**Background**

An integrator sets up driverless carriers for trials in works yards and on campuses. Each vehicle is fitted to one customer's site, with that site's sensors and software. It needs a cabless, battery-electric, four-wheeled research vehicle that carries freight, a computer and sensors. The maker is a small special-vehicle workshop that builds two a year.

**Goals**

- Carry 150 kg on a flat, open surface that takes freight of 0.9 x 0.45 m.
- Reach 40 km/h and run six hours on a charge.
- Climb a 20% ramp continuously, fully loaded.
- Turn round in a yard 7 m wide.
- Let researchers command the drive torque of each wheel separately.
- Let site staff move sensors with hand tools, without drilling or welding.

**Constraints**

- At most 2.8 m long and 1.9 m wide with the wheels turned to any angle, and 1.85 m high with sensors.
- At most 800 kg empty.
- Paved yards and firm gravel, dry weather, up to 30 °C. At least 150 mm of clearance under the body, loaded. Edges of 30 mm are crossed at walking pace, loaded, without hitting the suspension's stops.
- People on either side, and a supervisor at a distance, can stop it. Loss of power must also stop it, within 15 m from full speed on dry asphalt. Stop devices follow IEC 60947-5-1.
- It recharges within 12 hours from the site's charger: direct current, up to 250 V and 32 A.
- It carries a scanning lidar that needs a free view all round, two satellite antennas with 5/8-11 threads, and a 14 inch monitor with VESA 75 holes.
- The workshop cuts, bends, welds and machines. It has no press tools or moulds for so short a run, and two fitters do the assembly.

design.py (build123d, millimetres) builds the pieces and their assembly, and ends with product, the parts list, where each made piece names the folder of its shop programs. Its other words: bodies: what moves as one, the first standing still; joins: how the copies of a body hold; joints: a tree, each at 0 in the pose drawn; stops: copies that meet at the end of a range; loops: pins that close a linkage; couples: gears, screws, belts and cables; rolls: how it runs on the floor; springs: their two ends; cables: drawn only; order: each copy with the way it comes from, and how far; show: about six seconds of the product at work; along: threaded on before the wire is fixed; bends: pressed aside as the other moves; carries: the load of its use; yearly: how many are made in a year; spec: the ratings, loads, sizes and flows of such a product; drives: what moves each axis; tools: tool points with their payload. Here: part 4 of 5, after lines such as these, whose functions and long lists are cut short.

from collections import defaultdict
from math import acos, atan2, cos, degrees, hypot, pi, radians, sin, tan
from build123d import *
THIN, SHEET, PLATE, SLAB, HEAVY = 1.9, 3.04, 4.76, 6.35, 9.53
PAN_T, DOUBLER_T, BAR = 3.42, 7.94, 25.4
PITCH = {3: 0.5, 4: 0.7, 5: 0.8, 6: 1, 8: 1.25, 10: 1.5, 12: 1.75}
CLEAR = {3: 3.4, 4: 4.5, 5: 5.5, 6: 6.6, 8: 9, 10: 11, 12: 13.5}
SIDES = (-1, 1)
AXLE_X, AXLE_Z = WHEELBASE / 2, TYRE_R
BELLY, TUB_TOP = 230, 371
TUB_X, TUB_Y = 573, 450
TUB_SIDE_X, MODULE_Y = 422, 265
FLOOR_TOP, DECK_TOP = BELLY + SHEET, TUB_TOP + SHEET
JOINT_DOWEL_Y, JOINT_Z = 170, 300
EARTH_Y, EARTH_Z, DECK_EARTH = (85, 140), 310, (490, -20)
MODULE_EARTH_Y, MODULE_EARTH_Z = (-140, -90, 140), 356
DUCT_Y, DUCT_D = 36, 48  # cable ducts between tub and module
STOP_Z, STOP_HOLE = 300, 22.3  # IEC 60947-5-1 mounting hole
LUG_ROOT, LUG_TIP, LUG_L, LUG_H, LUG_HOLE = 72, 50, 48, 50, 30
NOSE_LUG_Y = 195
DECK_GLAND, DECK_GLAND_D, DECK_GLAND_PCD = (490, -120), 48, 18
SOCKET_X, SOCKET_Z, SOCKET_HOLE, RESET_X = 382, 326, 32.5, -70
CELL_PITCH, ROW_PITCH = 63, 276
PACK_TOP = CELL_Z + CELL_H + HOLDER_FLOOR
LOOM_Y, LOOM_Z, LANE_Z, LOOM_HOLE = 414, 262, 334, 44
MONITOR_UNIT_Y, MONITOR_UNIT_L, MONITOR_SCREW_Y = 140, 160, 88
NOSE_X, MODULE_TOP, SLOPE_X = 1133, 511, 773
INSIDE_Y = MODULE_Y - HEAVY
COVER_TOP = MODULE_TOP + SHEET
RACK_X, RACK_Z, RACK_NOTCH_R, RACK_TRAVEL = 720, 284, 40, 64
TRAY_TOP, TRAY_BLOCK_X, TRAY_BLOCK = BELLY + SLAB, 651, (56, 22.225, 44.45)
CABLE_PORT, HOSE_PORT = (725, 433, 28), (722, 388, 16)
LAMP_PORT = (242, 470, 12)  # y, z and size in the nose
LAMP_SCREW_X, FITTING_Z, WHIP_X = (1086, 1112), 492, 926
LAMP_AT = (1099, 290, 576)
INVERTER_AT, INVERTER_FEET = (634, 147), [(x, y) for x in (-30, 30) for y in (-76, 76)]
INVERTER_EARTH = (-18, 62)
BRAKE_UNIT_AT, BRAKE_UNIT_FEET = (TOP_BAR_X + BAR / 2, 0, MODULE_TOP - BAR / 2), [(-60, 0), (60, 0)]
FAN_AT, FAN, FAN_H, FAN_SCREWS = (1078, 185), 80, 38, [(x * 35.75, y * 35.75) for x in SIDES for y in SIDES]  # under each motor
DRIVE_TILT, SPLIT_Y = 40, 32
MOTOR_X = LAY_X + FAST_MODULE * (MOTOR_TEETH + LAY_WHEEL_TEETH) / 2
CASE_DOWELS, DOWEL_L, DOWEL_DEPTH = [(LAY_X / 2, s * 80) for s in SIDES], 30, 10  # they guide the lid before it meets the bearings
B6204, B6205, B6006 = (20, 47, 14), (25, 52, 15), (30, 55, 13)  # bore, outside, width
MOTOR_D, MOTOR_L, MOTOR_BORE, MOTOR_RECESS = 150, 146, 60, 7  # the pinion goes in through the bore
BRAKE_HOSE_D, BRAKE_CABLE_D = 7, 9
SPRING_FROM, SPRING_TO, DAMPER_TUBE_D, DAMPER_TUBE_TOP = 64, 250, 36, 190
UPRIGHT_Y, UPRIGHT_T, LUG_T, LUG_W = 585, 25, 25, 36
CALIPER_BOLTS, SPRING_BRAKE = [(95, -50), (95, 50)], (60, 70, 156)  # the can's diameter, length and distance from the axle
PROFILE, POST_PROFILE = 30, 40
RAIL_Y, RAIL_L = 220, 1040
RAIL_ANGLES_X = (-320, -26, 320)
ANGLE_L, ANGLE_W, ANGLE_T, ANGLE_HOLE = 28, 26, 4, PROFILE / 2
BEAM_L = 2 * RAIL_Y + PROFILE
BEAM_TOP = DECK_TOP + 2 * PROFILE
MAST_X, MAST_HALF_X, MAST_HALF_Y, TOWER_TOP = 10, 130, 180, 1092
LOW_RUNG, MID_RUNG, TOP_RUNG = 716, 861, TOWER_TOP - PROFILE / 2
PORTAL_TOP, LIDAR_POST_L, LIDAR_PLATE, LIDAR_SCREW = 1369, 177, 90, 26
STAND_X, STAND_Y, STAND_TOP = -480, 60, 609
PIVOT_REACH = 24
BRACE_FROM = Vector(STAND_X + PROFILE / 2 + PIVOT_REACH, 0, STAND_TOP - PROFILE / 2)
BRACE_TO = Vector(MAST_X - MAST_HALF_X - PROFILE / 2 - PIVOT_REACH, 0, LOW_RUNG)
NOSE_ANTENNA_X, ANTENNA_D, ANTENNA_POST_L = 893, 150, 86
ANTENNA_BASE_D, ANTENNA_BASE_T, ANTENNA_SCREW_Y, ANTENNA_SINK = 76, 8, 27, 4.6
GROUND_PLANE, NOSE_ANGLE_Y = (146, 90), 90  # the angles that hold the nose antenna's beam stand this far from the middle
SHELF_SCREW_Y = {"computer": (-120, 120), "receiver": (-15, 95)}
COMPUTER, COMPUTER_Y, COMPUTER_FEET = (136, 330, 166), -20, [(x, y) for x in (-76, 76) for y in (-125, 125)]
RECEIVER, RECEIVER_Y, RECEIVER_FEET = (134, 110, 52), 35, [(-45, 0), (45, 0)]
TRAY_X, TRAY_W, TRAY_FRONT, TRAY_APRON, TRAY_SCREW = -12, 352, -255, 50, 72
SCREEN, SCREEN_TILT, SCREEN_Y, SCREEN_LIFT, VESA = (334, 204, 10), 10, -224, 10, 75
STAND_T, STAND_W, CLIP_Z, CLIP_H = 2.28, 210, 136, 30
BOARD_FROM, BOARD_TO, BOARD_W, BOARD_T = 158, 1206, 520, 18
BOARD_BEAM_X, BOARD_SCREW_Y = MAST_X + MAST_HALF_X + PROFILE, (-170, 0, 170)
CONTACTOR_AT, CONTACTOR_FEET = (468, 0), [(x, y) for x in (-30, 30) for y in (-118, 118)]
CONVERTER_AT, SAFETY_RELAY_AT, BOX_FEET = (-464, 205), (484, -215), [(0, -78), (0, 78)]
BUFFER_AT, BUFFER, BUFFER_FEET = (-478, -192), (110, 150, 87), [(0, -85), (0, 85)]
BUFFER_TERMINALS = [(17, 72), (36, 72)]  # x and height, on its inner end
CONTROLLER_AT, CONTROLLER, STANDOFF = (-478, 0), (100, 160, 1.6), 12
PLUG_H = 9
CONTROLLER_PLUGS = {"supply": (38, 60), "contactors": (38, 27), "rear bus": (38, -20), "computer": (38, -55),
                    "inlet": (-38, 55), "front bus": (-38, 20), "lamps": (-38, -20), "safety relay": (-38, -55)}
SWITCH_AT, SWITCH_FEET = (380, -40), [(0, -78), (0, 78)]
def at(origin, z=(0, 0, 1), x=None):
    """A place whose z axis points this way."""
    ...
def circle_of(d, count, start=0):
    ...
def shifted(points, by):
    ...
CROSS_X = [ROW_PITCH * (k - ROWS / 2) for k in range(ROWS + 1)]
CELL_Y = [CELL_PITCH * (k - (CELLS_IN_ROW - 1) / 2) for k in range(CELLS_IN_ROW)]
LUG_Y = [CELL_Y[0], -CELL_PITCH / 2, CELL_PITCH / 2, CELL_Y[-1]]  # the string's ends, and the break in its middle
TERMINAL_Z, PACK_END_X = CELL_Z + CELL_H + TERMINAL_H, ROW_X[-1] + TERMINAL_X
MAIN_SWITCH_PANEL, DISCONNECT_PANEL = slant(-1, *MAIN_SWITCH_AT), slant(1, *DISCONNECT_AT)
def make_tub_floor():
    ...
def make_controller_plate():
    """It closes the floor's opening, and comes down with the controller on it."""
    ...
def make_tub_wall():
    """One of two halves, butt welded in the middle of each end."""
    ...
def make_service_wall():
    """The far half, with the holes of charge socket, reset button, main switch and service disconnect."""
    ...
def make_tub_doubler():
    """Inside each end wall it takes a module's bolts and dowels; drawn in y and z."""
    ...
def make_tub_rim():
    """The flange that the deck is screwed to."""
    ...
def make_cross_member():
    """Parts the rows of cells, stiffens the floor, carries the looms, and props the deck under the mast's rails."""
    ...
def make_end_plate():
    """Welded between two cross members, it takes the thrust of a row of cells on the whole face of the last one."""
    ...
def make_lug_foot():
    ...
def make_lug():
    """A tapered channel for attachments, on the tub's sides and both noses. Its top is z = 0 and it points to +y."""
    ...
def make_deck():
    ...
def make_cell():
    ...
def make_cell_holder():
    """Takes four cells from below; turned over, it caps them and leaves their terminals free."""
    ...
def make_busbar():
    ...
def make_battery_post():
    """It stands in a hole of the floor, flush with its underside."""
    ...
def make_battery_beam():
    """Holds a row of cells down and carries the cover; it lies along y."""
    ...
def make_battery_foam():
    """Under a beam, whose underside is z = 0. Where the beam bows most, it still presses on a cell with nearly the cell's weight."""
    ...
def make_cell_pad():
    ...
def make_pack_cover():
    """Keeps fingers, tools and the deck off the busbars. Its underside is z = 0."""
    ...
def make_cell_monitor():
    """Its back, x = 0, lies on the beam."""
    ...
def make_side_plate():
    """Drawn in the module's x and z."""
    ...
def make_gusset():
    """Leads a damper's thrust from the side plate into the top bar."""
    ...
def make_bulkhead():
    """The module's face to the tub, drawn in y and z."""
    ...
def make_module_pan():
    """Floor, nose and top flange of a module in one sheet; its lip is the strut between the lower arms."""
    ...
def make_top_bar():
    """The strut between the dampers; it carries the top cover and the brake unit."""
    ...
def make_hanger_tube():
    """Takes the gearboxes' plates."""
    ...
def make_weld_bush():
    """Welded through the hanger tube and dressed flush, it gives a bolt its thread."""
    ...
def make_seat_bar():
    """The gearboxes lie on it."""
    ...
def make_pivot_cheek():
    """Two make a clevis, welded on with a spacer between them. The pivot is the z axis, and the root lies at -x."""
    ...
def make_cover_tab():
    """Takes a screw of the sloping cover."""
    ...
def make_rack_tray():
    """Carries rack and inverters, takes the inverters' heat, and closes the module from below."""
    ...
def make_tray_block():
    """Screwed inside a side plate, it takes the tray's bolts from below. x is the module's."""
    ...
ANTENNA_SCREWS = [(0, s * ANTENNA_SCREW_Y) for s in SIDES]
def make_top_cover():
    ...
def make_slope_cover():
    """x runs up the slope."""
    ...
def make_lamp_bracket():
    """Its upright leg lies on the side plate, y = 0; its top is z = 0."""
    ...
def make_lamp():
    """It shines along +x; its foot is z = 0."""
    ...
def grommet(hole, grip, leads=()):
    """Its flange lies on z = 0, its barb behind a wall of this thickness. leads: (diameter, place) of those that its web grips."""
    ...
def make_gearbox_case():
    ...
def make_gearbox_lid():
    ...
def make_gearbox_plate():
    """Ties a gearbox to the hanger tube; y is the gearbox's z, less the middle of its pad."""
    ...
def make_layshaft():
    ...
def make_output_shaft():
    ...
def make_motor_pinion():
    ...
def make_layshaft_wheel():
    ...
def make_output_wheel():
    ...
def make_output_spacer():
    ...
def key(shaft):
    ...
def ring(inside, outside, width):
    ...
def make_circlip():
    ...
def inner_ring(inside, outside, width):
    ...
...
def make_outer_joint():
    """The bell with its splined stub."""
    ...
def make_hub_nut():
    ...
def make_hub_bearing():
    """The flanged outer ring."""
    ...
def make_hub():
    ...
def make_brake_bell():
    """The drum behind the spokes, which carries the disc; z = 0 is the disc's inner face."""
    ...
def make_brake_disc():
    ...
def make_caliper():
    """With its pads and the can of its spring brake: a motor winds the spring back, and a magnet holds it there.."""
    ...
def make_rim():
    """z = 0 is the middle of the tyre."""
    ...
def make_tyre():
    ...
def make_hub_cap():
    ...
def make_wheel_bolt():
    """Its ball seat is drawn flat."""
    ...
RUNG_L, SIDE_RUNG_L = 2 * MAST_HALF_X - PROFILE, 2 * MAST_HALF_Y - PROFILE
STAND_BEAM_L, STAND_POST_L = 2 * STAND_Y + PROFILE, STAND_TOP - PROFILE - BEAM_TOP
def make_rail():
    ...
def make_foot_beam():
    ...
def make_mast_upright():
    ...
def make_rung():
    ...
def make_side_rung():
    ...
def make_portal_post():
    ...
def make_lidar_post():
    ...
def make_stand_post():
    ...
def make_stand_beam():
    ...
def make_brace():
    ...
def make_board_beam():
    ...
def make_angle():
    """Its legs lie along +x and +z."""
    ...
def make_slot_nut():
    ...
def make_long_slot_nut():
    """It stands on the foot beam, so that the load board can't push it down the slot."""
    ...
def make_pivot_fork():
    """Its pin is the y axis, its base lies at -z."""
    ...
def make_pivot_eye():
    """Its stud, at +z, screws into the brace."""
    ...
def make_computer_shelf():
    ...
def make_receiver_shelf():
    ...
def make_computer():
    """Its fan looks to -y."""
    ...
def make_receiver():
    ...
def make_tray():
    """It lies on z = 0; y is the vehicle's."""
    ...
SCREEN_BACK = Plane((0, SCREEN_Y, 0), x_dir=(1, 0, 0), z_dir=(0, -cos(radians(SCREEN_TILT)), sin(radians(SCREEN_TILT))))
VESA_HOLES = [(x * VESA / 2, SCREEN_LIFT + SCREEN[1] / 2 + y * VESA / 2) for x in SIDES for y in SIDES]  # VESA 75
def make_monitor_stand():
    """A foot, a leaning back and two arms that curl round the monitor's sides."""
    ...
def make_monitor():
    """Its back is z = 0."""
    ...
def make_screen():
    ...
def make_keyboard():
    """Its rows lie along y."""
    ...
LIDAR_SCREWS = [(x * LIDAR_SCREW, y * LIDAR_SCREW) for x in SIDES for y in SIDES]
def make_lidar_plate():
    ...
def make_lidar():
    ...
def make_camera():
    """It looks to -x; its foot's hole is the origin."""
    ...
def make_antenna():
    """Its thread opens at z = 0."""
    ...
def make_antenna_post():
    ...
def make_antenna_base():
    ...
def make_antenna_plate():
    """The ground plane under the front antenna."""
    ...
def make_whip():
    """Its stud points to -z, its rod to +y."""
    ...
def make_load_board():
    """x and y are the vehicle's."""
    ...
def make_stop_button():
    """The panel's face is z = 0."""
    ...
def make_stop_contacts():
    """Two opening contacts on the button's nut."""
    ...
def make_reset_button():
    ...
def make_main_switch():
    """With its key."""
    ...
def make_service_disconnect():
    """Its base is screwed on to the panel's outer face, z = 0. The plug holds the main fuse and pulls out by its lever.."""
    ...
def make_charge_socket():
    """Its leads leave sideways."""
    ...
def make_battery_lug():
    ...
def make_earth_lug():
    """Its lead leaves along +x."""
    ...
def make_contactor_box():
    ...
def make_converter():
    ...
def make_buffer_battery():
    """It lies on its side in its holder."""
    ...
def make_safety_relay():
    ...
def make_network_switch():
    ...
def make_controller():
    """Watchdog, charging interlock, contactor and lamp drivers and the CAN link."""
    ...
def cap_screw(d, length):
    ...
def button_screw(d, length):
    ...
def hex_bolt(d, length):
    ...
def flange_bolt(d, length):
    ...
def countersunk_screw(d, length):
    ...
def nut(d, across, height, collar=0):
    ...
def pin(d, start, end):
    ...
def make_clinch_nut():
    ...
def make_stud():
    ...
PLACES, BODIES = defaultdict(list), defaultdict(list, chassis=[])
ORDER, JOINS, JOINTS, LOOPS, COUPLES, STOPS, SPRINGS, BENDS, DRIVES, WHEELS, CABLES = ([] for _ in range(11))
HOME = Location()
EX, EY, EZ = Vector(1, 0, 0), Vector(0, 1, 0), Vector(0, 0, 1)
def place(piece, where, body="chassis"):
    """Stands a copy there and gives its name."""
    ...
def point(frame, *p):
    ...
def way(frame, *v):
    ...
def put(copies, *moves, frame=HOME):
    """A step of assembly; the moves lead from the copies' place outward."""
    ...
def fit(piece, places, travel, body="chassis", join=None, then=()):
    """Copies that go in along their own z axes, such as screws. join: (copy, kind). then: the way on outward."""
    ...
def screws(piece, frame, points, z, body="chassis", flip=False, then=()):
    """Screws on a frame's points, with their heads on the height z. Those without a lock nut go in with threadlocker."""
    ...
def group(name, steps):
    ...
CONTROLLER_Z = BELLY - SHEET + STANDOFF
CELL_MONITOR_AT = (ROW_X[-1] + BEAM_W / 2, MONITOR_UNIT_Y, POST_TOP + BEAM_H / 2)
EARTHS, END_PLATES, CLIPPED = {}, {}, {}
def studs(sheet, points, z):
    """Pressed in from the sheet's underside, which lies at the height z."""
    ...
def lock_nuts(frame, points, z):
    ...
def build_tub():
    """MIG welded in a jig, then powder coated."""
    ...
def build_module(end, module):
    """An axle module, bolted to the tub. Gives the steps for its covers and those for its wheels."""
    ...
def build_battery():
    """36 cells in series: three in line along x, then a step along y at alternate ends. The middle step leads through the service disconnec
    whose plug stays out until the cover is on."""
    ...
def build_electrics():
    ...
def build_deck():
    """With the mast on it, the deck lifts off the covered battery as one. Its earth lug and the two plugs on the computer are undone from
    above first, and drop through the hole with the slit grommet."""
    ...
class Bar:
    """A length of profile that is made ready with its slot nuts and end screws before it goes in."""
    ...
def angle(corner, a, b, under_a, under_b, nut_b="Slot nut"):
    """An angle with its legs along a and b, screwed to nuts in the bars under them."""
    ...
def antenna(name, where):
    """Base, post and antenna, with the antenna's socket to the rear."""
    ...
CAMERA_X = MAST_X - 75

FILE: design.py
def build_mast():
    half, beam_z = PROFILE / 2, BEAM_TOP - PROFILE / 2
    post_x = {e: MAST_X + e * MAST_HALF_X for e in SIDES}
    rails = {s: Bar("Rail", (-RAIL_L / 2, s * RAIL_Y, DECK_TOP + half), EX, RAIL_L) for s in SIDES}
    beams = {e: Bar("Foot beam", (x, -BEAM_L / 2, beam_z), EY, BEAM_L) for e, x in (*post_x.items(), (0, STAND_X))}
    uprights = {(e, s): Bar("Mast upright", (post_x[e], s * MAST_HALF_Y, BEAM_TOP), EZ, TOWER_TOP - BEAM_TOP, [0]) for e in SIDES for s in SIDES}
    stand_posts = {s: Bar("Stand post", (STAND_X, s * STAND_Y, BEAM_TOP), EZ, STAND_POST_L, [0, 1]) for s in SIDES}
    portal_posts = {e: Bar("Portal post", (post_x[e], 0, TOWER_TOP), EZ, PORTAL_TOP - TOWER_TOP, [0]) for e in SIDES}
    stand_beam = Bar("Stand beam", (STAND_X, -STAND_BEAM_L / 2, STAND_TOP - half), EY, STAND_BEAM_L)
    board_beam = Bar("Board beam", (BOARD_BEAM_X, 10 - BOARD_W / 2, COVER_TOP - half), EY, BOARD_W - 20)
    lidar_post = Bar("Lidar post", (MAST_X, 0, PORTAL_TOP), EZ, LIDAR_POST_L, [0])

    def rung(y, z):
        return Bar("Rung", (post_x[-1] + half, y, z), EX, RUNG_L, [0, 1])

    def side_rungs(z):
        return {e: Bar("Side rung", (post_x[e], half - MAST_HALF_Y, z), EY, SIDE_RUNG_L, [0, 1]) for e in SIDES}

    low, mid, top = side_rungs(LOW_RUNG), side_rungs(MID_RUNG), side_rungs(TOP_RUNG)
    far_rung, centre_rung, near_rung = rung(MAST_HALF_Y, LOW_RUNG), rung(0, LOW_RUNG), rung(-MAST_HALF_Y, MID_RUNG)
    top_rungs, portal_rung = {s: rung(s * MAST_HALF_Y, TOP_RUNG) for s in SIDES}, rung(0, PORTAL_TOP - half)

    def angles(specs):
        return [step for spec in specs for step in angle(*spec)]

    def feet(e, x, y, posts):
        """Slides two posts onto a foot beam, then their outer angles."""
        steps = []
        for s in SIDES:
            corner = Vector(x, s * (y + half), BEAM_TOP)
            screwed = angle(corner, s * EY, EZ, None, posts[s])
            steps += [put(posts[s].ready(), s * (BEAM_L / 2 - y + 20) * EY), beams[e].nut(corner + s * ANGLE_HOLE * EY, EZ), *screwed]
        return steps

    def fork(pin_at, toward, bar):
        where = at(pin_at, toward, EZ)
        bar.load(pin_at - toward * PIVOT_REACH, toward)
        return [fit("Pivot fork", [where], 20), fit("Button screw M6x12", [where * Pos(0, 0, ANGLE_T - PIVOT_REACH)], 45)]

    on_deck = angles(((x, s * (RAIL_Y + half), DECK_TOP), s * EY, EZ, None, rails[s]) for x in RAIL_ANGLES_X for s in SIDES)
    on_rails = angles(((x + e * half, s * RAIL_Y, DECK_TOP + PROFILE), e * EX, EZ, rails[s], beams[k])
                      for k, x, e in ((-1, post_x[-1], -1), (1, post_x[1], 1), (0, STAND_X, 1)) for s in SIDES)
    under_rung = angles(((post_x[e] - e * half, -MAST_HALF_Y, MID_RUNG - half), -e * EX, -EZ, near_rung, uprights[e, -1]) for e in SIDES)
    under_board = angles(((post_x[1] + half, s * MAST_HALF_Y, COVER_TOP - PROFILE), EX, -EZ, board_beam, uprights[1, s], "Long slot nut") for s in SIDES)
    under_portal = angles(((post_x[e] - e * half, 0, PORTAL_TOP - PROFILE), -e * EX, -EZ, portal_rung, portal_posts[e]) for e in SIDES)
    by_lidar_post = angle((MAST_X - POST_PROFILE / 2, 0, PORTAL_TOP), -EX, EZ, None, lidar_post)
    stand_fork, tower_fork = fork(BRACE_FROM, EX, stand_beam), fork(BRACE_TO, -EX, low[-1])
    shelf_screws = {name: [(post_x[e], y) for e in SIDES for y in ys] for name, ys in SHELF_SCREW_Y.items()}
    tray_screws = [(MAST_X + e * TRAY_SCREW, -MAST_HALF_Y) for e in SIDES]
    for e in SIDES:
        for y in SHELF_SCREW_Y["computer"]:
            beams[e].load((post_x[e], y, BEAM_TOP), EZ)
        for y in SHELF_SCREW_Y["receiver"]:
            mid[e].load((post_x[e], y, MID_RUNG + half), EZ)
        stand_beam.load((STAND_X, e * ANTENNA_SCREW_Y, STAND_TOP), EZ)
    for x, y in tray_screws:
        top_rungs[-1].load((x, y, TOWER_TOP), EZ)
    for y in BOARD_SCREW_Y:
        board_beam.load((BOARD_BEAM_X, y, COVER_TOP), EZ)

    ORDER.extend([put(rails[s].ready(), (0, 0, 40)) for s in SIDES] + on_deck)
    sides = [beams[e].ready(*feet(e, post_x[e], MAST_HALF_Y, {s: uprights[e, s] for s in SIDES})) for e in SIDES]
    stand = beams[0].ready(*feet(0, STAND_X, STAND_Y, stand_posts), put(stand_beam.ready(*stand_fork), (0, -STAND_BEAM_L - 20, 0)))
    ORDER.extend([*(put(frame, (0, 0, 40)) for frame in (*sides, stand)), *on_rails])

    computer = Pos(MAST_X, COMPUTER_Y, BEAM_TOP + SHEET)
    plate = place("Computer shelf", Pos(MAST_X, 0, BEAM_TOP))
    computer_shelf = group("computer shelf", [put(plate), studs(plate, shifted(COMPUTER_FEET, (MAST_X, COMPUTER_Y)), BEAM_TOP)])
    ORDER.extend([put(computer_shelf, (0, 0, 700)), screws("Button screw M6x10", HOME, shelf_screws["computer"], BEAM_TOP + SHEET),
                  put(place("Computer", computer), (0, 0, 700)), lock_nuts(computer, COMPUTER_FEET, 2.5)])

    def lowered(copy, z):
        return put(copy, (0, 0, TOWER_TOP - z + PROFILE))

    slide_on = (0, MAST_HALF_Y + 20, 0)
    low_frame = centre_rung.ready(put(low[-1].ready(), slide_on), put(low[1].ready(), slide_on), *tower_fork)
    ORDER.extend([lowered(far_rung.ready(), LOW_RUNG), lowered(low_frame, LOW_RUNG), lowered(near_rung.ready(), MID_RUNG), *under_rung])
    ORDER.extend([lowered(mid[e].ready(), MID_RUNG) for e in SIDES])
    shelf_frame = Pos(MAST_X, 0, MID_RUNG + half)
    receiver = group("receiver", [put(place("Receiver shelf", shelf_frame)), put(place("Receiver", shelf_frame * Pos(0, RECEIVER_Y, SHEET)), (0, 0, 20)),
                                  screws("Button screw M4x8", shelf_frame * Pos(0, RECEIVER_Y, 0), RECEIVER_FEET, 0, flip=True)])
    ORDER.extend([lowered(receiver, MID_RUNG), screws("Button screw M6x10", HOME, shelf_screws["receiver"], MID_RUNG + half + SHEET)])
    ORDER.extend([lowered(top_rungs[s].ready(), TOP_RUNG) for s in SIDES])

    lidar_top = Pos(MAST_X, 0, PORTAL_TOP + LIDAR_POST_L)
    lidar = lidar_post.ready(put(place("Lidar plate", lidar_top), (0, 0, 20)), screws("Button screw M8x20", lidar_top, [(0, 0)], SLAB),
                             put([place("Lidar", lidar_top * Pos(0, 0, SLAB)), place("Lidar window", lidar_top * Pos(0, 0, SLAB + 24))], (0, 0, 20)),
                             screws("Button screw M4x12", lidar_top, LIDAR_SCREWS, 0, flip=True))
    camera = Pos(CAMERA_X, 0, PORTAL_TOP)
    portal = portal_rung.ready(
        put(lidar, (MAST_HALF_X + 40, 0, 0)), portal_rung.nut((MAST_X - POST_PROFILE / 2 - ANGLE_HOLE, 0, PORTAL_TOP), EZ), portal_rung.nut(camera.position, EZ), *by_lidar_post,
        *(put(portal_posts[e].ready(), (0, 0, -40)) for e in SIDES), *under_portal, *(put(top[e].ready(), slide_on) for e in SIDES),
        put(place("Camera", camera), (0, 0, 20)), screws("Button screw M6x12", camera, [(0, 0)], ANGLE_T))
    ORDER.append(lowered(portal, TOP_RUNG))

    stand_frame = Pos(MAST_X, 0, TOWER_TOP + THIN)
    back = stand_frame * SCREEN_BACK.location
    monitor = group("monitor", [put(place("Monitor stand", stand_frame)), put([place("Monitor", back), place("Screen", back)], (0, 180, 0), frame=back),
                                screws("Button screw M4x8", back, VESA_HOLES, -STAND_T, flip=True)])
    ORDER.extend([put(place("Tray", Pos(TRAY_X, 0, TOWER_TOP)), (0, 0, 60)), put(monitor, (0, 0, 40)), screws("Button screw M6x12", HOME, tray_screws, TOWER_TOP + THIN + STAND_T)])

    along = (BRACE_TO - BRACE_FROM).normalized()
    brace_frame = at(BRACE_FROM, along, EY.cross(along))
    brace = group("brace", [put(place("Brace", brace_frame * Pos(0, 0, PIVOT_REACH))), fit("Pivot eye", [brace_frame], -20),
                            fit("Pivot eye", [at(BRACE_TO, -along, EY.cross(along))], -20)])
    ORDER.append(put(brace, (-12, 0, 60)))
    ORDER.extend(fit("Button screw M8x30", [at(pin_at, toward, EZ) * at((0, -half, 0), -EY)], 32) for pin_at, toward in ((BRACE_FROM, EX), (BRACE_TO, -EX)))
    on_stand = Pos(STAND_X, 0, STAND_TOP)
    ORDER.extend([put(antenna("stand antenna", on_stand), (0, 0, 30)), screws("Button screw M6x16", on_stand, ANTENNA_SCREWS, ANTENNA_BASE_T)])

    ORDER.extend([put(board_beam.ready(), (30, 0, 0)), *under_board])
    lugs = [(NOSE_X + LUG_HOLE, s * NOSE_LUG_Y) for s in SIDES]
    ORDER.extend([put(place("Load board", Pos(0, 0, COVER_TOP)), (0, 0, 130)),
                  screws("Button screw M6x25", HOME, [(BOARD_BEAM_X, y) for y in BOARD_SCREW_Y], COVER_TOP + BOARD_T),
                  screws("Button screw M8x30", HOME, lugs, COVER_TOP + BOARD_T - 5), fit("Lock nut M8", [at((x, y, MODULE_TOP), -EZ) for x, y in lugs], 16)])


MODULES = {"rear": HOME, "front": Rot(0, 0, 180)}


def build_fittings():
    front = MODULES["front"]
    for s in SIDES:
        bracket, lamp = front * Pos(LAMP_AT[0], s * MODULE_Y, COVER_TOP) * Rot(0, 0, 90 - 90 * s), front * Pos(LAMP_AT[0], s * LAMP_AT[1], COVER_TOP)
        ORDER.extend([put(place("Lamp bracket", bracket), (0, 20, 0), frame=bracket),
                      fit("Button screw M6x12", [front * at((x, s * (MODULE_Y + SHEET), FITTING_Z), s * EY) for x in LAMP_SCREW_X], 14),
                      put(place("Lamp", lamp), (0, 0, 20)), screws("Button screw M8x12", lamp, [(0, 0)], -SHEET, flip=True)])
    # The nose antenna slides along a second board beam, which lies across the front cover
    beam = Bar("Board beam", (-NOSE_ANTENNA_X, 10 - BOARD_W / 2, COVER_TOP + PROFILE / 2), EY, BOARD_W - 20)
    on_cover = [step for e in SIDES for s in SIDES
                for step in angle((-NOSE_ANTENNA_X + e * PROFILE / 2, s * NOSE_ANGLE_Y, COVER_TOP), e * EX, EZ, None, beam)]
    for _, y in ANTENNA_SCREWS:
        beam.load((-NOSE_ANTENNA_X, y, COVER_TOP + PROFILE), EZ)
    plate = Pos(-NOSE_ANTENNA_X, 0, COVER_TOP + PROFILE)
    ORDER.extend([put(beam.ready(), (0, 0, 40)), *on_cover, put(place("Antenna plate", plate), (0, 0, 20)),
                  put(antenna("nose antenna", plate * Pos(0, 0, PLATE)), (0, 0, 30)),
                  screws("Button screw M6x20", plate, ANTENNA_SCREWS, PLATE + ANTENNA_BASE_T),
                  fit("Whip antenna", [at((WHIP_X, -MODULE_Y, FITTING_Z), -EY, EX)], 12)])


build_tub()
LATER = [build_module(end, module) for end, module in MODULES.items()]
build_electrics()
build_battery()
build_deck()
ORDER.extend(step for covers, _ in LATER for step in covers)
build_mast()
build_fittings()
ORDER.extend(step for _, wheels in LATER for step in wheels)


# ================================================================ cables
POWER, LEAD, PATCH, EARTH = "#e0691f plastic", "black rubber", "#e3c21b plastic", "#8fb52a plastic"
HANGING = 400  # bend radius of a lead that hangs or lies free
DUCT_X, CORE_Z = 531, JOINT_Z - 11


def cable(d, finish, corners, r=0, to=()):
    """A cable along these corners, bent by r, or as tightly as it may be. to: the bodies that carry its last runs."""
    spots = [Vector(p) for p in corners]
    runs = [b - a for a, b in zip(spots, spots[1:])]
    cuts = [0, *((r or 3.5 * d) * tan(radians(a.get_angle(b)) / 2) for a, b in zip(runs, runs[1:])), 0]
    shares = [1, *(min(1, run.length / (a + b)) if a + b else 1 for run, a, b in zip(runs, cuts, cuts[1:])), 1]
    cuts = [cut * min(a, b) for cut, a, b in zip(cuts, shares, shares[1:])]
    through = []
    for k, (run, body) in enumerate(zip(runs, ["chassis"] * (len(runs) - len(to)) + list(to))):
        along = run.normalized()
        ends = [spots[k] + along * cuts[k], spots[k + 1] - along * cuts[k + 1]]
        for spot in ends if (ends[1] - ends[0]).length > 2 else ends[k == len(runs) - 1:][:1]:
            through.append([body, point(HOME, spot), way(HOME, along)])
    CABLES.append({"d": d, "finish": finish, "through": through})


def within(frame, *corners):
    return [point(frame, *p) for p in corners]


def plug(name, rise):
    """Up out of one of the controller's plugs."""
    x, y = (a + b for a, b in zip(CONTROLLER_AT, CONTROLLER_PLUGS[name]))
    return [(x, y, CONTROLLER_Z + CONTROLLER[2] + PLUG_H), (x, y, rise)]


def loom(s, dy, dz, start=CROSS_X[0] - 12, end=CROSS_X[-1] + 12, z=LOOM_Z):
    """Rearward through the cross members' lower grommets, or through those at this height."""
    return [(x, s * (LOOM_Y + dy), z + dz) for x in (start, end)]


def from_lug(name, run=22):
    return within(EARTHS[name], (22, 0, 3.3), (22 + run, 0, 3.3))


def wire_module(end, module):
    """All that lies in an axle module. Gives the runs that lead on into the tub, each from the duct's mouth."""
    drive, (x, y) = module * Pos(AXLE_X, 0, AXLE_Z) * Rot(0, -DRIVE_TILT, 0), INVERTER_AT
    box_x, unit_x, unit_z = MOTOR_X - MOTOR_D / 2 - 12, BRAKE_UNIT_AT[0], BRAKE_UNIT_AT[2] - 60
    signal = {s: (x, s * (y + 40), TRAY_TOP + 80) for s in SIDES}
    runs = {}
    for s in SIDES:
        for k, (d, finish) in enumerate([(9, POWER)] * 3 + [(5, EARTH)]):  # the motor's phases and its earth
            motor_y, plug_y = s * (186 + 10 * k), s * (y - 41 + 14 * k)
            cable(d, finish, within(drive, (box_x, motor_y, 0), (box_x - 33, motor_y, 0), (box_x - 33, motor_y, 78))
                  + within(module, (x, plug_y, 378), (x, plug_y, TRAY_TOP + 84)))
        cable(6, LEAD, within(drive, (box_x, s * 225, 0), (box_x - 33, s * 225, 0), (box_x - 33, s * 225, 96))
              + within(module, (x + 6, s * (y + 48), 350), (x + 6, s * (y + 48), signal[s][2])))
        fan = (FAN_AT[0] - 10, s * (FAN_AT[1] + FAN / 2), BELLY + 26)
        cable(3, LEAD, within(module, fan, (fan[0], s * 242, fan[2]), (fan[0], s * 242, 305)) + within(drive, (box_x + 8, s * 222, -56), (box_x + 8, s * 222, -24)))
        stud = (x + s * INVERTER_EARTH[0], s * (y + INVERTER_EARTH[1]))
        cable(5, EARTH, [*from_lug((end, s * MODULE_EARTH_Y[-1])), *within(module, (*stud, MODULE_EARTH_Z), (*stud, TRAY_TOP + 74))])
        for k in SIDES:
            runs["core", s, k] = within(module, (DUCT_X, s * (DUCT_Y + 5 * k), CORE_Z), (x - 12 * k, s * (DUCT_Y + 5 * k), CORE_Z), (x - 12 * k, s * (y - 76), CORE_Z))
        corner = f"{end} {'right' if (s > 0) == (end == 'rear') else 'left'}"
        for d, (port_x, port_z, _), dx, dz, outside in (  # the caliper's hose, and the cable of its spring brake
                (BRAKE_HOSE_D, HOSE_PORT, 15, -4, [(740, 365, 378), (1046, 465, 356), (1046, 548, 356)]),
                (BRAKE_CABLE_D, CABLE_PORT, 35, 18, [(750, 375, 418), (1056, 380, AXLE_Z), (1056, UPRIGHT_Y - UPRIGHT_T - SPRING_BRAKE[1], AXLE_Z)])):
            inside = [(unit_x + dx, 48, unit_z + dz), (unit_x + dx, 105, unit_z + dz), (port_x, 165, unit_z + dz - 12), (port_x, 215, port_z), (port_x, 330, port_z)]
            *to_clip, bend, caliper = within(module, *((px, s * py, pz) for px, py, pz in inside + outside))
            cable(d, LEAD, [*to_clip, *within(CLIPPED[corner, d], (-40, 0, 0), (65, 0, 0)), bend, caliper],
                  to=[f"{corner} {body}" for body in ("upper arm", "upright", "upright")])
    rack_plug = (RACK_X - 18, 50, RACK_Z + 104)
    runs["rack"] = within(module, (DUCT_X, DUCT_Y - 10, JOINT_Z + 3), (632, DUCT_Y - 10, JOINT_Z + 3), (632, *rack_plug[1:]), rack_plug)
    runs["brake"] = within(module, (DUCT_X, DUCT_Y + 12, JOINT_Z + 2), (650, DUCT_Y + 12, JOINT_Z + 2), (650, 10, 345), (650, 10, 405), (760, 10, unit_z),
                           (unit_x, 10, unit_z))
    runs["bus"] = within(module, (DUCT_X, -DUCT_Y - 12, JOINT_Z + 2), (606, -DUCT_Y - 12, JOINT_Z + 2), (606, -80, 345), (x - 6, -y - 30, 345), (x - 6, -y - 30, signal[-1][2]))
    cable(5, LEAD, within(module, (x + 6, -y - 30, signal[-1][2]), (x + 6, -y - 30, 338), (668, -120, 345), (668, 36, rack_plug[2]), (rack_plug[0], 36, rack_plug[2])))
    cable(5, LEAD, within(module, (rack_plug[0], 64, rack_plug[2]), (668, 64, rack_plug[2]), (668, 120, 345), (x + 6, y + 30, 338), (x + 6, y + 30, signal[1][2])))
    cable(5, LEAD, within(module, (x - 6, y + 30, signal[1][2]), (x - 6, y + 30, 394), (700, 100, 415), (760, 34, unit_z), (unit_x, 34, unit_z)))
    strap = [(622, 352), (622, JOINT_Z + 3), (DUCT_X + 4, JOINT_Z + 3), (DUCT_X + 4, 352)]  # through the duct to the tub
    cable(5, EARTH, [*from_lug((end, MODULE_EARTH_Y[1]), 18), *within(module, *((px, 12 - DUCT_Y, pz) for px, pz in strap)), *reversed(from_lug(f"{end} strap", 20))])
    return runs


def wire_tub():
    rear, front = (wire_module(end, module) for end, module in MODULES.items())
    box_side, box_top = 108, FLOOR_TOP + 92
    converter = [(CONVERTER_AT[0] + dx, CONVERTER_AT[1] - 69, FLOOR_TOP + 22) for dx in range(-30, 31, 12)]
    converter_end = [(CONVERTER_AT[0] + dx, CONVERTER_AT[1] + 69, FLOOR_TOP + 22) for dx in range(-30, 31, 15)]
    relay_end = [(SAFETY_RELAY_AT[0] + dx, SAFETY_RELAY_AT[1] - 69, FLOOR_TOP + 22) for dx in (-16, 0)]
    relay_side = [(SAFETY_RELAY_AT[0] + 28, SAFETY_RELAY_AT[1] + dy, FLOOR_TOP + 14) for dy in (-10, 20)]
    plus, minus = ((BUFFER_AT[0] + x, BUFFER_AT[1] + BUFFER[1] / 2 + 4, FLOOR_TOP + z) for x, z in BUFFER_TERMINALS)
    gland = shifted(circle_of(DECK_GLAND_PCD, 3, 90), DECK_GLAND)
    lugs, contacts_y = [(PACK_END_X + 40, y, TERMINAL_Z + 6.5) for y in LUG_Y], TUB_Y - 22

    def out_of(spot, dy):
        return [spot, (spot[0], spot[1] + dy, spot[2])]

    def behind(panel, x, y, depth, run):
        return within(panel.location, (x, y, -SHEET - depth), (x, y, -SHEET - depth - run))

    for s, lug in zip(SIDES, (lugs[0], lugs[-1])):
        cable(11, POWER, [lug, (462, *lug[1:]), (462, s * 280, lug[2]), (436, s * 210, 335), (436, s * 155, 310), (436, s * box_side, 310)])
        for k in SIDES:
            cable(9, POWER, [(CONTACTOR_AT[0] + 55, *rear["core", s, k][0][1:]), *rear["core", s, k][1:]])
            lane, x, core = loom(s, -11, 5 * k, -450, 450, LANE_Z), -543 - 4.5 * k, front["core", -s, k]
            cable(9, POWER, [(450, s * box_side, 290 + 5 * k), (450, s * 250, 290 + 5 * k), (450, s * 340, lane[0][2]), *reversed(lane),
                             (-450, s * 260, lane[0][2]), (x, s * 165, lane[0][2]), (x, s * 90, CORE_Z), (x, core[0][1], CORE_Z), *core[1:]])
    for lug, x in zip(lugs[1:3], (18, -12)):  # the break in the middle of the string
        start, bend = behind(DISCONNECT_PANEL, x, -10, 28, 19)
        cable(11, POWER, [start, bend, (bend[0], 220, bend[2]), (bend[0], 140, lug[2]), (bend[0], *lug[1:]), lug])
    cable(12, POWER, [(SOCKET_X + 16, LOOM_Y + 7, SOCKET_Z), (438, 410, 320), (468, 360, 292), (466, 280, 280), (466, box_side, 280)])

    # Power runs along the right side.
    cable(7, POWER, [converter_end[4], *loom(1, -12, -6, converter_end[4][0], 440), (440, box_side, 256)])
    cable(11, LEAD, [converter_end[3], *loom(1, 0, -11, converter_end[3][0], 436), (526, 290, 255), (DUCT_X - 4, 100, 320), (DUCT_X - 4, *rear["rack"][0][1:]), *rear["rack"][1:]])
    cable(9, LEAD, [*out_of(converter_end[2], 100), *loom(1, 10, -1, -432, 432), (DUCT_X + 8, 285, 267), (DUCT_X + 8, *rear["brake"][0][1:]), *rear["brake"][1:]])
    cable(9, LEAD, [*out_of(converter_end[1], 70), *loom(1, 2, 11, -436, 436), (490, 320, 266), (512, 250, 266), (512, 150, 335), (508, -60, 335), (*gland[2], 335), (*gland[2], 440),
                    (300, -60, 470), (MAST_X + COMPUTER[0] / 2 + 5, -60, 472)])
    cable(11, LEAD, [*out_of(converter[1], -45), (-482, 50, 285), (-482, front["rack"][0][1], JOINT_Z + 3), *front["rack"][1:]])
    cable(9, LEAD, [*out_of(converter[2], -36), (-470, 50, 285), (-470, front["brake"][0][1], JOINT_Z + 2), *front["brake"][1:]])
    start, bend = behind(MAIN_SWITCH_PANEL, -8, 4, 42, 16)
    cable(8, LEAD, [start, bend, (bend[0], 150, bend[2]), (plus[0], 60, 316), (plus[0], -60, 316), *reversed(out_of(plus, 20))])
    start, bend = behind(MAIN_SWITCH_PANEL, 8, -4, 42, 16)
    cable(9, LEAD, [start, bend, (bend[0], 102, bend[2]), *reversed(out_of(converter[3], -34))])
    cable(8, LEAD, [*out_of(converter[4], -30), (-450, 60, 285), (-450, -60, 285), *reversed(out_of(minus, 22))])
    cable(6, LEAD, [*out_of(converter[5], -24), (-432, 104, 300), *reversed(plug("supply", 300))])

    # The stop circuit, and the charge socket's signals.
    cable(5, LEAD, [(RESET_X + 20, contacts_y, STOP_Z), (-20, contacts_y, STOP_Z)])
    cable(6, LEAD, [(20, contacts_y, STOP_Z), (50, contacts_y, STOP_Z), *loom(1, -10, 5, 105, 436), (474, 330, 240), (548, 250, 240), (548, relay_side[1][1], 240), relay_side[1]])
    cable(5, LEAD, [(20, -contacts_y, STOP_Z), (50, -contacts_y, STOP_Z), *loom(-1, -10, 8, 105, 436), *reversed(out_of(relay_end[0], -60))])
    cable(5, LEAD, [*plug("safety relay", 345), (-470, -130, 348), (-470, -300, 348), (-466, -360, 290), *loom(-1, 0, 12, -436, 436), *reversed(out_of(relay_end[1], -50))])
    cable(5, LEAD, [(WHIP_X, -INSIDE_Y, FITTING_Z), (WHIP_X, -235, FITTING_Z), (860, -150, 476), (760, -100, 468), (650, -DUCT_Y, 380), (612, -DUCT_Y, JOINT_Z + 12),
                    (DUCT_X - 4, -DUCT_Y, JOINT_Z + 12), (DUCT_X - 6, -110, 300), (552, -170, 255), (552, *relay_side[0][1:]), relay_side[0]])
    cable(6, LEAD, [*reversed(loom(1, 7, SOCKET_Z - LANE_Z, -440, SOCKET_X - 16, LANE_Z)), (-516, 300, 352), (-516, 120, 352), *reversed(plug("inlet", 330))])

    # Signals run along the left side.
    cable(7, LEAD, [*plug("front bus", JOINT_Z + 2), (-545, *front["bus"][0][1:]), *front["bus"][1:]])
    cable(7, LEAD, [*plug("rear bus", 358), (-436, -290, 358), (-440, -350, 285), *loom(-1, 10, 2, -444, 436), (DUCT_X + 4, -285, 272), (DUCT_X + 8, *rear["bus"][0][1:]), *rear["bus"][1:]])
    cable(7, LEAD, [*plug("contactors", 328), (-430, -20, 328), (-430, -280, 328), (-432, -335, 270), *loom(-1, -7, -9, -444, 444), (444, -330, 255), (444, -box_side, 255)])
    cable(5, LEAD, [*plug("computer", 350), (-460, -130, 350), (-460, -290, 350), (-456, -350, 285), *loom(-1, 6, -9, -440, 440), (522, -295, 262), (520, -190, 335), (*gland[1], 335),
                    (*gland[1], 430), (300, -85, 465), (MAST_X + COMPUTER[0] / 2 + 5, -85, 472)])
    for s in SIDES:
        lead = within(MODULES["front"], (LAMP_AT[0] - 30, s * LAMP_AT[1], LAMP_AT[2] - 14), (1045, s * LAMP_AT[1], LAMP_AT[2] - 14), (1045, s * 284, 470), (1156, s * 284, 470),
                      (1156, s * LAMP_PORT[0], LAMP_PORT[1]), (1111, s * LAMP_PORT[0], LAMP_PORT[1]), (1124, s * 205, 340), (1120, s * 116, 290), (1110, s * 116, 243), (820, s * 112, 243),
                      (785, s * 112, 256), (RACK_X - 38, s * 112, 256), (RACK_X - 38, s * 100, 336), (612, s * DUCT_Y, JOINT_Z + 13), (DUCT_X + 14, s * DUCT_Y, JOINT_Z + 13))
        cable(5, LEAD, [*lead, *reversed(plug("lamps", JOINT_Z + 13))])

    # A flat sense ribbon lies along each line of busbars and passes under the beams; its fused taps and its thermistors are not drawn
    x, y, z = CELL_MONITOR_AT
    on_bars, on_holders, ends = TERMINAL_Z + SHEET + 1, PACK_TOP + 1.5, (y - MONITOR_UNIT_L / 2, y + MONITOR_UNIT_L / 2)
    for k, line in enumerate((9.5 - PACK_END_X, 14 - ROW_PITCH / 2, ROW_PITCH / 2 - 14)):
        lane, socket = 374 - 4 * k, x + 38 - 12 * k
        cable(2, LEAD, [(line, CELL_Y[0], on_bars), (line, lane, on_bars), (line + 25, lane, on_bars), (line + 50, lane, on_holders), (socket, lane, on_holders),
                        (socket, 340, on_holders), (socket, 280, z), (socket, ends[1], z)])
    cable(2, LEAD, [(PACK_END_X - 9.5, CELL_Y[0], on_bars), (PACK_END_X - 9.5, CELL_Y[-1], on_bars), (x + 62, 320, on_bars), (x + 62, y, z), (x + 52, y, z)])
    cable(5, LEAD, [(x + 25, ends[0], z), (x + 25, 0, z), (445, 0, z), (445, 0, box_top)])

    cable(5, EARTH, [*from_lug("contactor box", 36), (535, EARTH_Y[0] - 20, 252), (CONTACTOR_AT[0] + 45, EARTH_Y[0] - 20, 252)])
    cable(5, EARTH, [*from_lug("deck strap", 18), (530, -125, 350), (*gland[0], 350), (*gland[0], 402), (gland[0][0], -84, 402), *reversed(from_lug("deck", 18))])
    cable(5, EARTH, [*from_lug("converter"), (-520, 106, 266), *reversed(out_of(converter[0], -28))])


def wire_mast():
    sockets, receiver, switch = MAST_X + COMPUTER[0] / 2 + 5, (MAST_X + RECEIVER[0] / 2 + 10, MID_RUNG + PROFILE / 2 + SHEET + RECEIVER[2] / 2), SWITCH_AT[1] - 69

    def hang(d, *corners, finish=LEAD):
        cable(d, finish, corners, HANGING)

    def down(k):
        """Down the mast's rear side, and in under the load board."""
        return [(196 + 3 * k, -140 - 9 * k, 1100), (204 - 5 * k, -175 - 8 * k, 820), (134 + 7 * k, -214 - 4 * k, 600), (130 + 4 * k, -222 - 6 * k, 468), (215, -240 + 10 * k, 440)]

    lidar, camera = (MAST_X + 52, 0, PORTAL_TOP + LIDAR_POST_L + SLAB + 12), (CAMERA_X - 10, 0, PORTAL_TOP + ANGLE_T + 22)
    hang(7, lidar, (108, 0, lidar[2]), (42, -10, 1480), (42, -20, 1385), (178, -24, 1385), *down(0), (300, -185, 392), (345, -160, 392), (345, switch, 392))
    hang(6, camera, (camera[0] + 30, 0, camera[2]), (MAST_X - 10, -34, 1385), (182, -36, 1378), *down(1), (300, -175, 404), (360, -175, 392), (360, switch, 392))
    screen = (Pos(MAST_X, 0, TOWER_TOP + THIN) * SCREEN_BACK.location * Pos(SCREEN[0] / 2, 70, SCREEN[2] / 2)).position
    hang(6, screen, screen + 30 * EX, (206, -200, 1000), (200, -210, 820), (140, -235, 610), (20, -250, 510), (-120, -256, 446), (-330, -250, 446), (-450, -250, 440), (-500, -275, 380),
         (-430, -290, 380), (-320, -285, 380), (-85, -312, 378), (110, -285, 378), (190, -250, 424), (200, -150, 450), (190, -40, 490), (sockets, -40, 490))
    for k, (x, z, lead) in enumerate((
            (-NOSE_ANTENNA_X, COVER_TOP + PROFILE + PLATE, [(-720, -30, 505), (-620, -80, 452), (-520, -130, 444), (-440, -150, 444), (-330, -235, 430), (-200, -262, 385), (-85, -296, 378),
                                                 (100, -272, 378), (160, -250, 420), (120, -238, 480), (142, -232, 600), (214, -200, 830), (190, -60, receiver[1])]),
            (STAND_X, STAND_TOP, [(-370, -25, 680), (-296, -50, 596), (-215, -110, 440), (-150, -140, 446), (-170, -135, 640), (-178, -125, 900), (-60, -60, 945), (130, -50, 940)]))):
        socket, y = Vector(x + 52, 0, z + ANTENNA_BASE_T + ANTENNA_POST_L + 9), RECEIVER_Y - 30 * k
        hang(5, socket, socket + 35 * EX, *lead, (receiver[0] + 45, y, receiver[1]), (receiver[0], y, receiver[1]))
    hang(6, (receiver[0], RECEIVER_Y + 30, receiver[1]), (200, RECEIVER_Y + 30, receiver[1] + 6), (206, 100, 690), (240, 130, 600), (140, 90, 545), (sockets, 70, 545))
    hang(6, (SWITCH_AT[0] - 50, -20, 392), (220, -20, 392), (170, 10, 472), (sockets, 10, 472))
    for k in range(3):  # patch leads, with their spare length under the load board
        x = 380 + 16 * k
        hang(6, (x, switch, 392), (x, -160, 392), (468 + 14 * k, -175, 388 + 6 * k), (450 - 20 * k, -160 - 10 * k, 468), (330 + 25 * k, -150, 466 - 25 * k),
             (250, -30 + 30 * k, 440), (160, 30 + 20 * k, 472), (sockets, 30 + 20 * k, 472), finish=PATCH)


wire_tub()
wire_mast()

def copies(piece, shape):
    return [where * shape for where in PLACES[piece]]


def thread(male, d, pitch, start, end):
    return {"male": male, "d": d, "pitch": pitch, "from": start, "to": end}


def tapped_holes(d, points, start, end, pitch=None):
    return [thread(False, d, pitch or PITCH[d], (x, y, start), (x, y, end)) for x, y in points]


if __name__ == "__main__":
    assembly = Compound(children=[
        *copies("Tub floor", make_tub_floor()),  # Tub floor
        *copies("Tub wall", make_tub_wall()),  # Tub wall
        *copies("Service wall", make_service_wall()),  # Service wall
        *copies("Tub rim", make_tub_rim()),  # Tub rim
        *copies("Cross member", make_cross_member()),  # Cross member
        *copies("End plate", make_end_plate()),  # End plate
        *copies("Battery post", make_battery_post()),  # Battery post
        *copies("Lug foot", make_lug_foot()),  # Lug foot
        *copies("Lug", make_lug()),  # Lug
        *copies("Controller plate", make_controller_plate()),  # Controller plate
        *copies("Module pan", make_module_pan()),  # Module pan
        *copies("Hanger tube", make_hanger_tube()),  # Hanger tube
        *copies("Weld bush", make_weld_bush()),  # Weld bush
        *copies("Cover tab", make_cover_tab()),  # Cover tab
        *copies("Tub doubler", make_tub_doubler()),  # Tub doubler
        *copies("Side plate", make_side_plate()),  # Side plate
        *copies("Gusset", make_gusset()),  # Gusset
        *copies("Bulkhead", make_bulkhead()),  # Bulkhead
        *copies("Top bar", make_top_bar()),  # Top bar
        *copies("Seat bar", make_seat_bar()),  # Seat bar
        *copies("Pivot cheek", make_pivot_cheek()),  # Pivot cheek
        *copies("Rack tray", make_rack_tray()),  # Rack tray
        *copies("Tray block", make_tray_block()),  # Tray block
        *copies("Deck", make_deck()),  # Deck
        *copies("Top cover", make_top_cover()),  # Top cover
        *copies("Slope cover", make_slope_cover()),  # Slope cover
        *copies("Lamp bracket", make_lamp_bracket()),  # Lamp bracket
        *copies("Computer shelf", make_computer_shelf()),  # Computer shelf
        *copies("Receiver shelf", make_receiver_shelf()),  # Receiver shelf
        *copies("Monitor stand", make_monitor_stand()),  # Monitor stand
        *copies("Antenna plate", make_antenna_plate()),  # Antenna plate
        *copies("Tray", make_tray()),  # Tray

        *copies("Cell holder", make_cell_holder()),  # Cell holder
        *copies("Busbar", make_busbar()),  # Busbar
        *copies("Battery beam", make_battery_beam()),  # Battery beam
        *copies("Pack cover", make_pack_cover()),  # Pack cover
        *copies("Gearbox case", make_gearbox_case()),  # Gearbox case
        *copies("Gearbox lid", make_gearbox_lid()),  # Gearbox lid
        *copies("Gearbox plate", make_gearbox_plate()),  # Gearbox plate
        *copies("Layshaft", make_layshaft()),  # Layshaft
        *copies("Motor pinion", make_motor_pinion()),  # Motor pinion
        *copies("Layshaft wheel", make_layshaft_wheel()),  # Layshaft wheel
        *copies("Output wheel", make_output_wheel()),  # Output wheel
        *copies("Output shaft", make_output_shaft()),  # Output shaft
        *copies("Output spacer", make_output_spacer()),  # Output spacer
        *copies("Lower arm", make_lower_arm()),  # Lower arm
        *copies("Upper arm", make_upper_arm()),  # Upper arm
        *copies("Upright A", make_upright_a()),  # Upright A
        *copies("Upright B", make_upright_b()),  # Upright B
        *copies("Brake bell", make_brake_bell()),  # Brake bell
        *copies("Brake disc", make_brake_disc()),  # Brake disc
        *copies("Rear spring", make_rear_spring()),  # Rear spring
        *copies("Spring", make_spring()),  # Spring
        *copies("Rail", make_rail()),  # Rail
        *copies("Foot beam", make_foot_beam()),  # Foot beam
        *copies("Mast upright", make_mast_upright()),  # Mast upright
        *copies("Rung", make_rung()),  # Rung
        *copies("Side rung", make_side_rung()),  # Side rung
        *copies("Portal post", make_portal_post()),  # Portal post
        *copies("Lidar post", make_lidar_post()),  # Lidar post
        *copies("Stand post", make_stand_post()),  # Stand post
        *copies("Stand beam", make_stand_beam()),  # Stand beam
        *copies("Brace", make_brace()),  # Brace
        *copies("Board beam", make_board_beam()),  # Board beam
        *copies("Long slot nut", make_long_slot_nut()),  # Long slot nut
        *copies("Lidar plate", make_lidar_plate()),  # Lidar plate
        *copies("Antenna post", make_antenna_post()),  # Antenna post
        *copies("Antenna base", make_antenna_base()),  # Antenna base
        *copies("Load board", make_load_board()),  # Load board
        *copies("Controller", make_controller()),  # Controller
        *copies("Cell", make_cell()),  # Cell
        *copies("Cell monitor", make_cell_monitor()),  # Cell monitor
        *copies("Battery foam", make_battery_foam()),  # Battery foam
        *copies("Cell pad", make_cell_pad()),  # Cell pad
        *copies("Earth lug", make_earth_lug()),  # Earth lug
        *copies("Battery lug", make_battery_lug()),  # Battery lug
        *copies("Contactor box", make_contactor_box()),  # Contactor box
        *copies("Converter", make_converter()),  # Converter
        *copies("Buffer battery", make_buffer_battery()),  # Buffer battery
        *copies("Inverter", make_inverter()),  # Inverter
        *copies("Brake unit", make_brake_unit()),  # Brake unit
        *copies("Stop button", make_stop_button()),  # Stop button
        *copies("Stop contacts", make_stop_contacts()),  # Stop contacts
        *copies("Reset button", make_reset_button()),  # Reset button
        *copies("Reset contacts", make_stop_contacts()),  # Reset contacts
        *copies("Safety relay", make_safety_relay()),  # Safety relay
        *copies("Main switch", make_main_switch()),  # Main switch
        *copies("Switch nut", nut(22, 27, 5)),  # Switch nut
        *copies("Service disconnect", make_service_disconnect()),  # Service disconnect
        *copies("Charge socket", make_charge_socket()),  # Charge socket
        *copies("Socket nut", nut(32, 41, 7)),  # Socket nut
        *copies("Network switch", make_network_switch()),  # Network switch
        *copies("Duct grommet", grommet(DUCT_D, SHEET + HEAVY)),  # Duct grommet
        *copies("Loom grommet", grommet(LOOM_HOLE, SHEET)),  # Loom grommet
        *copies("Deck grommet", grommet(DECK_GLAND_D, SHEET, list(zip((5, 5, 9), circle_of(DECK_GLAND_PCD, 3, 90))))),  # Deck grommet
        *copies("Cable grommet", grommet(CABLE_PORT[2], HEAVY, [(BRAKE_CABLE_D, (0, 0))])),  # Cable grommet
        *copies("Hose grommet", grommet(HOSE_PORT[2], HEAVY, [(BRAKE_HOSE_D, (0, 0))])),  # Hose grommet
        *copies("Cable clip", p_clip(BRAKE_CABLE_D)),  # Cable clip
        *copies("Hose clip", p_clip(BRAKE_HOSE_D)),  # Hose clip
        *copies("Lamp grommet", grommet(LAMP_PORT[2], PAN_T, [(5, (0, 0))])),  # Lamp grommet
        *copies("Motor", make_motor()),  # Motor
        *copies("Motor rotor", make_motor_rotor()),  # Motor rotor
        *copies("Motor key", key("motor")),  # Motor key
        *copies("Layshaft key", key("layshaft")),  # Layshaft key
        *copies("Circlip", make_circlip()),  # Circlip
        *copies("End washer", ring(CLEAR[6], 28, 3)),  # End washer
        *copies("Fan", make_fan()),  # Fan
        *copies("Bearing 6204 inner", inner_ring(*B6204)),  # Bearing 6204 inner
        *copies("Bearing 6204 outer", outer_ring(*B6204)),  # Bearing 6204 outer
        *copies("Bearing 6205 inner", inner_ring(*B6205)),  # Bearing 6205 inner
        *copies("Bearing 6205 outer", outer_ring(*B6205)),  # Bearing 6205 outer
        *copies("Bearing 6006 inner", inner_ring(*B6006)),  # Bearing 6006 inner
        *copies("Bearing 6006 outer", outer_ring(*B6006)),  # Bearing 6006 outer
        *copies("Shaft seal", make_shaft_seal()),  # Shaft seal
        *copies("End cap", make_end_cap()),  # End cap
        *copies("Breather", make_breather()),  # Breather
        *copies("Drain plug", pin(10, -10, 0)),  # Drain plug
        *copies("Inner joint", make_inner_joint()),  # Inner joint
        *copies("Inner star", make_inner_star()),  # Inner star
        *copies("Inner boot", make_inner_boot()),  # Inner boot
        *copies("Drive shaft", make_drive_shaft()),  # Drive shaft
        *copies("Outer boot", make_outer_boot()),  # Outer boot
        *copies("Outer joint", make_outer_joint()),  # Outer joint
        *copies("Hub bearing", make_hub_bearing()),  # Hub bearing
        *copies("Hub", make_hub()),  # Hub
        *copies("Hub nut", make_hub_nut()),  # Hub nut
        *copies("Caliper", make_caliper()),  # Caliper
        *copies("Rim", make_rim()),  # Rim
        *copies("Tyre", make_tyre()),  # Tyre
        *copies("Hub cap", make_hub_cap()),  # Hub cap
        *copies("Wheel bolt", make_wheel_bolt()),  # Wheel bolt
        *copies("Ball joint", make_ball_joint()),  # Ball joint
        *copies("Joint ball", make_joint_ball()),  # Joint ball
        *copies("Arm bush", make_arm_bush()),  # Arm bush
        *copies("Bush sleeve", make_bush_sleeve()),  # Bush sleeve
        *copies("Damper tube", make_damper_tube()),  # Damper tube
        *copies("Damper rod", make_damper_rod()),  # Damper rod
        *copies("Bump stop", make_bump_stop()),  # Bump stop
        *copies("Damper eye", make_damper_eye()),  # Damper eye
        *copies("Spring collar", make_spring_collar()),  # Spring collar
        *copies("Lock ring", ring(DAMPER_TUBE_D, 52, 5)),  # Lock ring
        *copies("Rack housing", make_rack_housing()),  # Rack housing
        *copies("Rack bar", make_rack_bar()),  # Rack bar
        *copies("Rack bellows", make_rack_bellows()),  # Rack bellows
        *copies("Tie rod", make_tie_rod()),  # Tie rod
        *copies("Tie rod boot", make_tie_rod_boot()),  # Tie rod boot
        *copies("Tie rod ball", make_joint_ball()),  # Tie rod ball
        *copies("Angle", make_angle()),  # Angle
        *copies("Slot nut", make_slot_nut()),  # Slot nut
        *copies("Pivot fork", make_pivot_fork()),  # Pivot fork
        *copies("Pivot eye", make_pivot_eye()),  # Pivot eye
        *copies("Computer", make_computer()),  # Computer
        *copies("Receiver", make_receiver()),  # Receiver
        *copies("Monitor", make_monitor()),  # Monitor
        *copies("Screen", make_screen()),  # Screen
        *copies("Keyboard", make_keyboard()),  # Keyboard
        *copies("Lidar", make_lidar()),  # Lidar
        *copies("Lidar window", ring(72, 83, 64)),  # Lidar window
        *copies("Camera", make_camera()),  # Camera
        *copies("Antenna", make_antenna()),  # Antenna
        *copies("Whip antenna", make_whip()),  # Whip antenna
        *copies("Lamp", make_lamp()),  # Lamp
        *copies("Standoff", ring(3, 4.2, STANDOFF)),  # Standoff
        *copies("Stud M5x15", make_stud()),  # Stud M5x15
        *copies("Clinch nut M6", make_clinch_nut()),  # Clinch nut M6
        *copies("Dowel 6x30", pin(6, 0, DOWEL_L)),  # Dowel 6x30
        *copies("Dowel 8x20", pin(8, 0, 20)),  # Dowel 8x20
        *copies("Lock nut M12", nut(12, 18, 10.8, 3.6)),  # Lock nut M12
        *copies("Lock nut M8", nut(8, 13, 6.8, 2.4)),  # Lock nut M8
        *copies("Lock nut M5", nut(5, 8, 4.7, 1.5)),  # Lock nut M5
        *copies("Bolt M8x16", hex_bolt(8, 16)),  # Bolt M8x16
        *copies("Bolt M8x20", hex_bolt(8, 20)),  # Bolt M8x20
        *copies("Bolt M8x40", hex_bolt(8, 40)),  # Bolt M8x40
        *copies("Bolt M10x25", hex_bolt(10, 25)),  # Bolt M10x25
        *copies("Bolt M12x60", hex_bolt(12, 60)),  # Bolt M12x60
        *copies("Bolt M12x70", flange_bolt(12, 70)),  # Bolt M12x70
        *copies("Button screw M3x6", button_screw(3, 6)),  # Button screw M3x6
        *copies("Button screw M4x8", button_screw(4, 8)),  # Button screw M4x8
        *copies("Button screw M4x12", button_screw(4, 12)),  # Button screw M4x12
        *copies("Button screw M6x8", button_screw(6, 8)),  # Button screw M6x8
        *copies("Button screw M6x10", button_screw(6, 10)),  # Button screw M6x10
        *copies("Button screw M6x12", button_screw(6, 12)),  # Button screw M6x12
        *copies("Button screw M6x16", button_screw(6, 16)),  # Button screw M6x16
        *copies("Button screw M6x20", button_screw(6, 20)),  # Button screw M6x20
        *copies("Button screw M6x25", button_screw(6, 25)),  # Button screw M6x25
        *copies("Button screw M8x12", button_screw(8, 12)),  # Button screw M8x12
        *copies("Button screw M8x20", button_screw(8, 20)),  # Button screw M8x20
        *copies("Button screw M8x30", button_screw(8, 30)),  # Button screw M8x30
        *copies("Cap screw M5x12", cap_screw(5, 12)),  # Cap screw M5x12
        *copies("Cap screw M6x12", cap_screw(6, 12)),  # Cap screw M6x12
        *copies("Cap screw M6x16", cap_screw(6, 16)),  # Cap screw M6x16
        *copies("Cap screw M6x35", cap_screw(6, 35)),  # Cap screw M6x35
        *copies("Cap screw M6x65", cap_screw(6, 65)),  # Cap screw M6x65
        *copies("Cap screw M8x20", cap_screw(8, 20)),  # Cap screw M8x20
        *copies("Cap screw M8x25", cap_screw(8, 25)),  # Cap screw M8x25
        *copies("Cap screw M8x50", cap_screw(8, 50)),  # Cap screw M8x50
        *copies("Cap screw M10x35", cap_screw(10, 35)),  # Cap screw M10x35
        *copies("Cap screw M12x40", cap_screw(12, 40)),  # Cap screw M12x40
        *copies("Cap screw M12x65", cap_screw(12, 65)),  # Cap screw M12x65
        *copies("Countersunk screw M6x16", countersunk_screw(6, 16)),  # Countersunk screw M6x16
    ])

STEEL, STRONG_STEEL, GEAR_STEEL = "mild steel S235", "structural steel S355", "case-hardening steel 16MnCr5"
ALLOY, STRONG_ALLOY, SHEET_ALLOY, PROFILE_ALLOY = "aluminium 6061-T6", "aluminium 7075-T6", "aluminium 5052-H32", "aluminium 6063-T6"
GREY, BLACK, SATIN = "#69716f paint", "#1b1c1d paint", "#e4e6e3 aluminium"
MOTOR = "permanent-magnet motor 133 V 6 kW, 50 N m peak, 130 mm flange, with shaft seal, sine-cosine encoder and winding sensor"
RACK = "electric steering rack actuator 12 V 500 W with encoder, safe torque off, holding brake, tie rods and bellows"
HALF_SHAFT = "half-shaft with two constant-velocity joints and boots"
HUB_UNIT, WHEEL = "double-row hub bearing unit 5 x 112", "alloy wheel 7J x 17 ET38 with tyre 215/45 R17"
BALL_JOINT, BUSH = "sealed ball joint 42 mm for an M12 bolt", "flanged steel-backed wishbone bush 12 x 24 x 40"
DAMPER = "coil-over damper, 60 stroke, with rebound stop"
MONITOR, LIDAR = "monitor 14 inch 12 V 10 W", "lidar scanner 12 V 18 W"
LEVEL = {f"{end} {side} damper": 0 for end in MODULES for side in ("left", "right")}
STEERED = dict.fromkeys(LEVEL, 0.7)

product = {
    "name": "Autonomous research vehicle",
    "yearly": 2,
    # Cap screws and hexagon bolts are of class 10.9. Mast, monitor and tub are not sealed: it is a vehicle for dry weather.
    "pieces": {
        "Tub floor": {"folder": "tub_floor", "material": STEEL, "finish": GREY},
        "Tub wall": {"folder": "tub_wall", "material": STEEL, "finish": GREY},
        "Service wall": {"folder": "service_wall", "material": STEEL, "finish": GREY},
        "Tub rim": {"folder": "tub_rim", "material": STEEL, "finish": GREY},
        "Cross member": {"folder": "cross_member", "material": STEEL, "finish": GREY},
        "End plate": {"folder": "end_plate", "material": STEEL, "finish": GREY},
        "Battery post": {"folder": "battery_post", "material": STEEL, "finish": GREY},
        "Lug foot": {"folder": "lug_foot", "material": STEEL, "finish": GREY},
        "Lug": {"folder": "lug", "material": STEEL, "finish": GREY},
        "Controller plate": {"folder": "controller_plate", "material": STEEL, "finish": GREY},
        "Module pan": {"folder": "module_pan", "material": STEEL, "finish": GREY},
        "Hanger tube": {"folder": "hanger_tube", "material": STEEL, "finish": GREY},
        "Weld bush": {"folder": "weld_bush", "material": STEEL, "finish": GREY},
        "Cover tab": {"folder": "cover_tab", "material": STEEL, "finish": GREY},
        "Tub doubler": {"folder": "tub_doubler", "material": STRONG_STEEL, "finish": GREY},
        "Side plate": {"folder": "side_plate", "material": STRONG_STEEL, "finish": GREY},
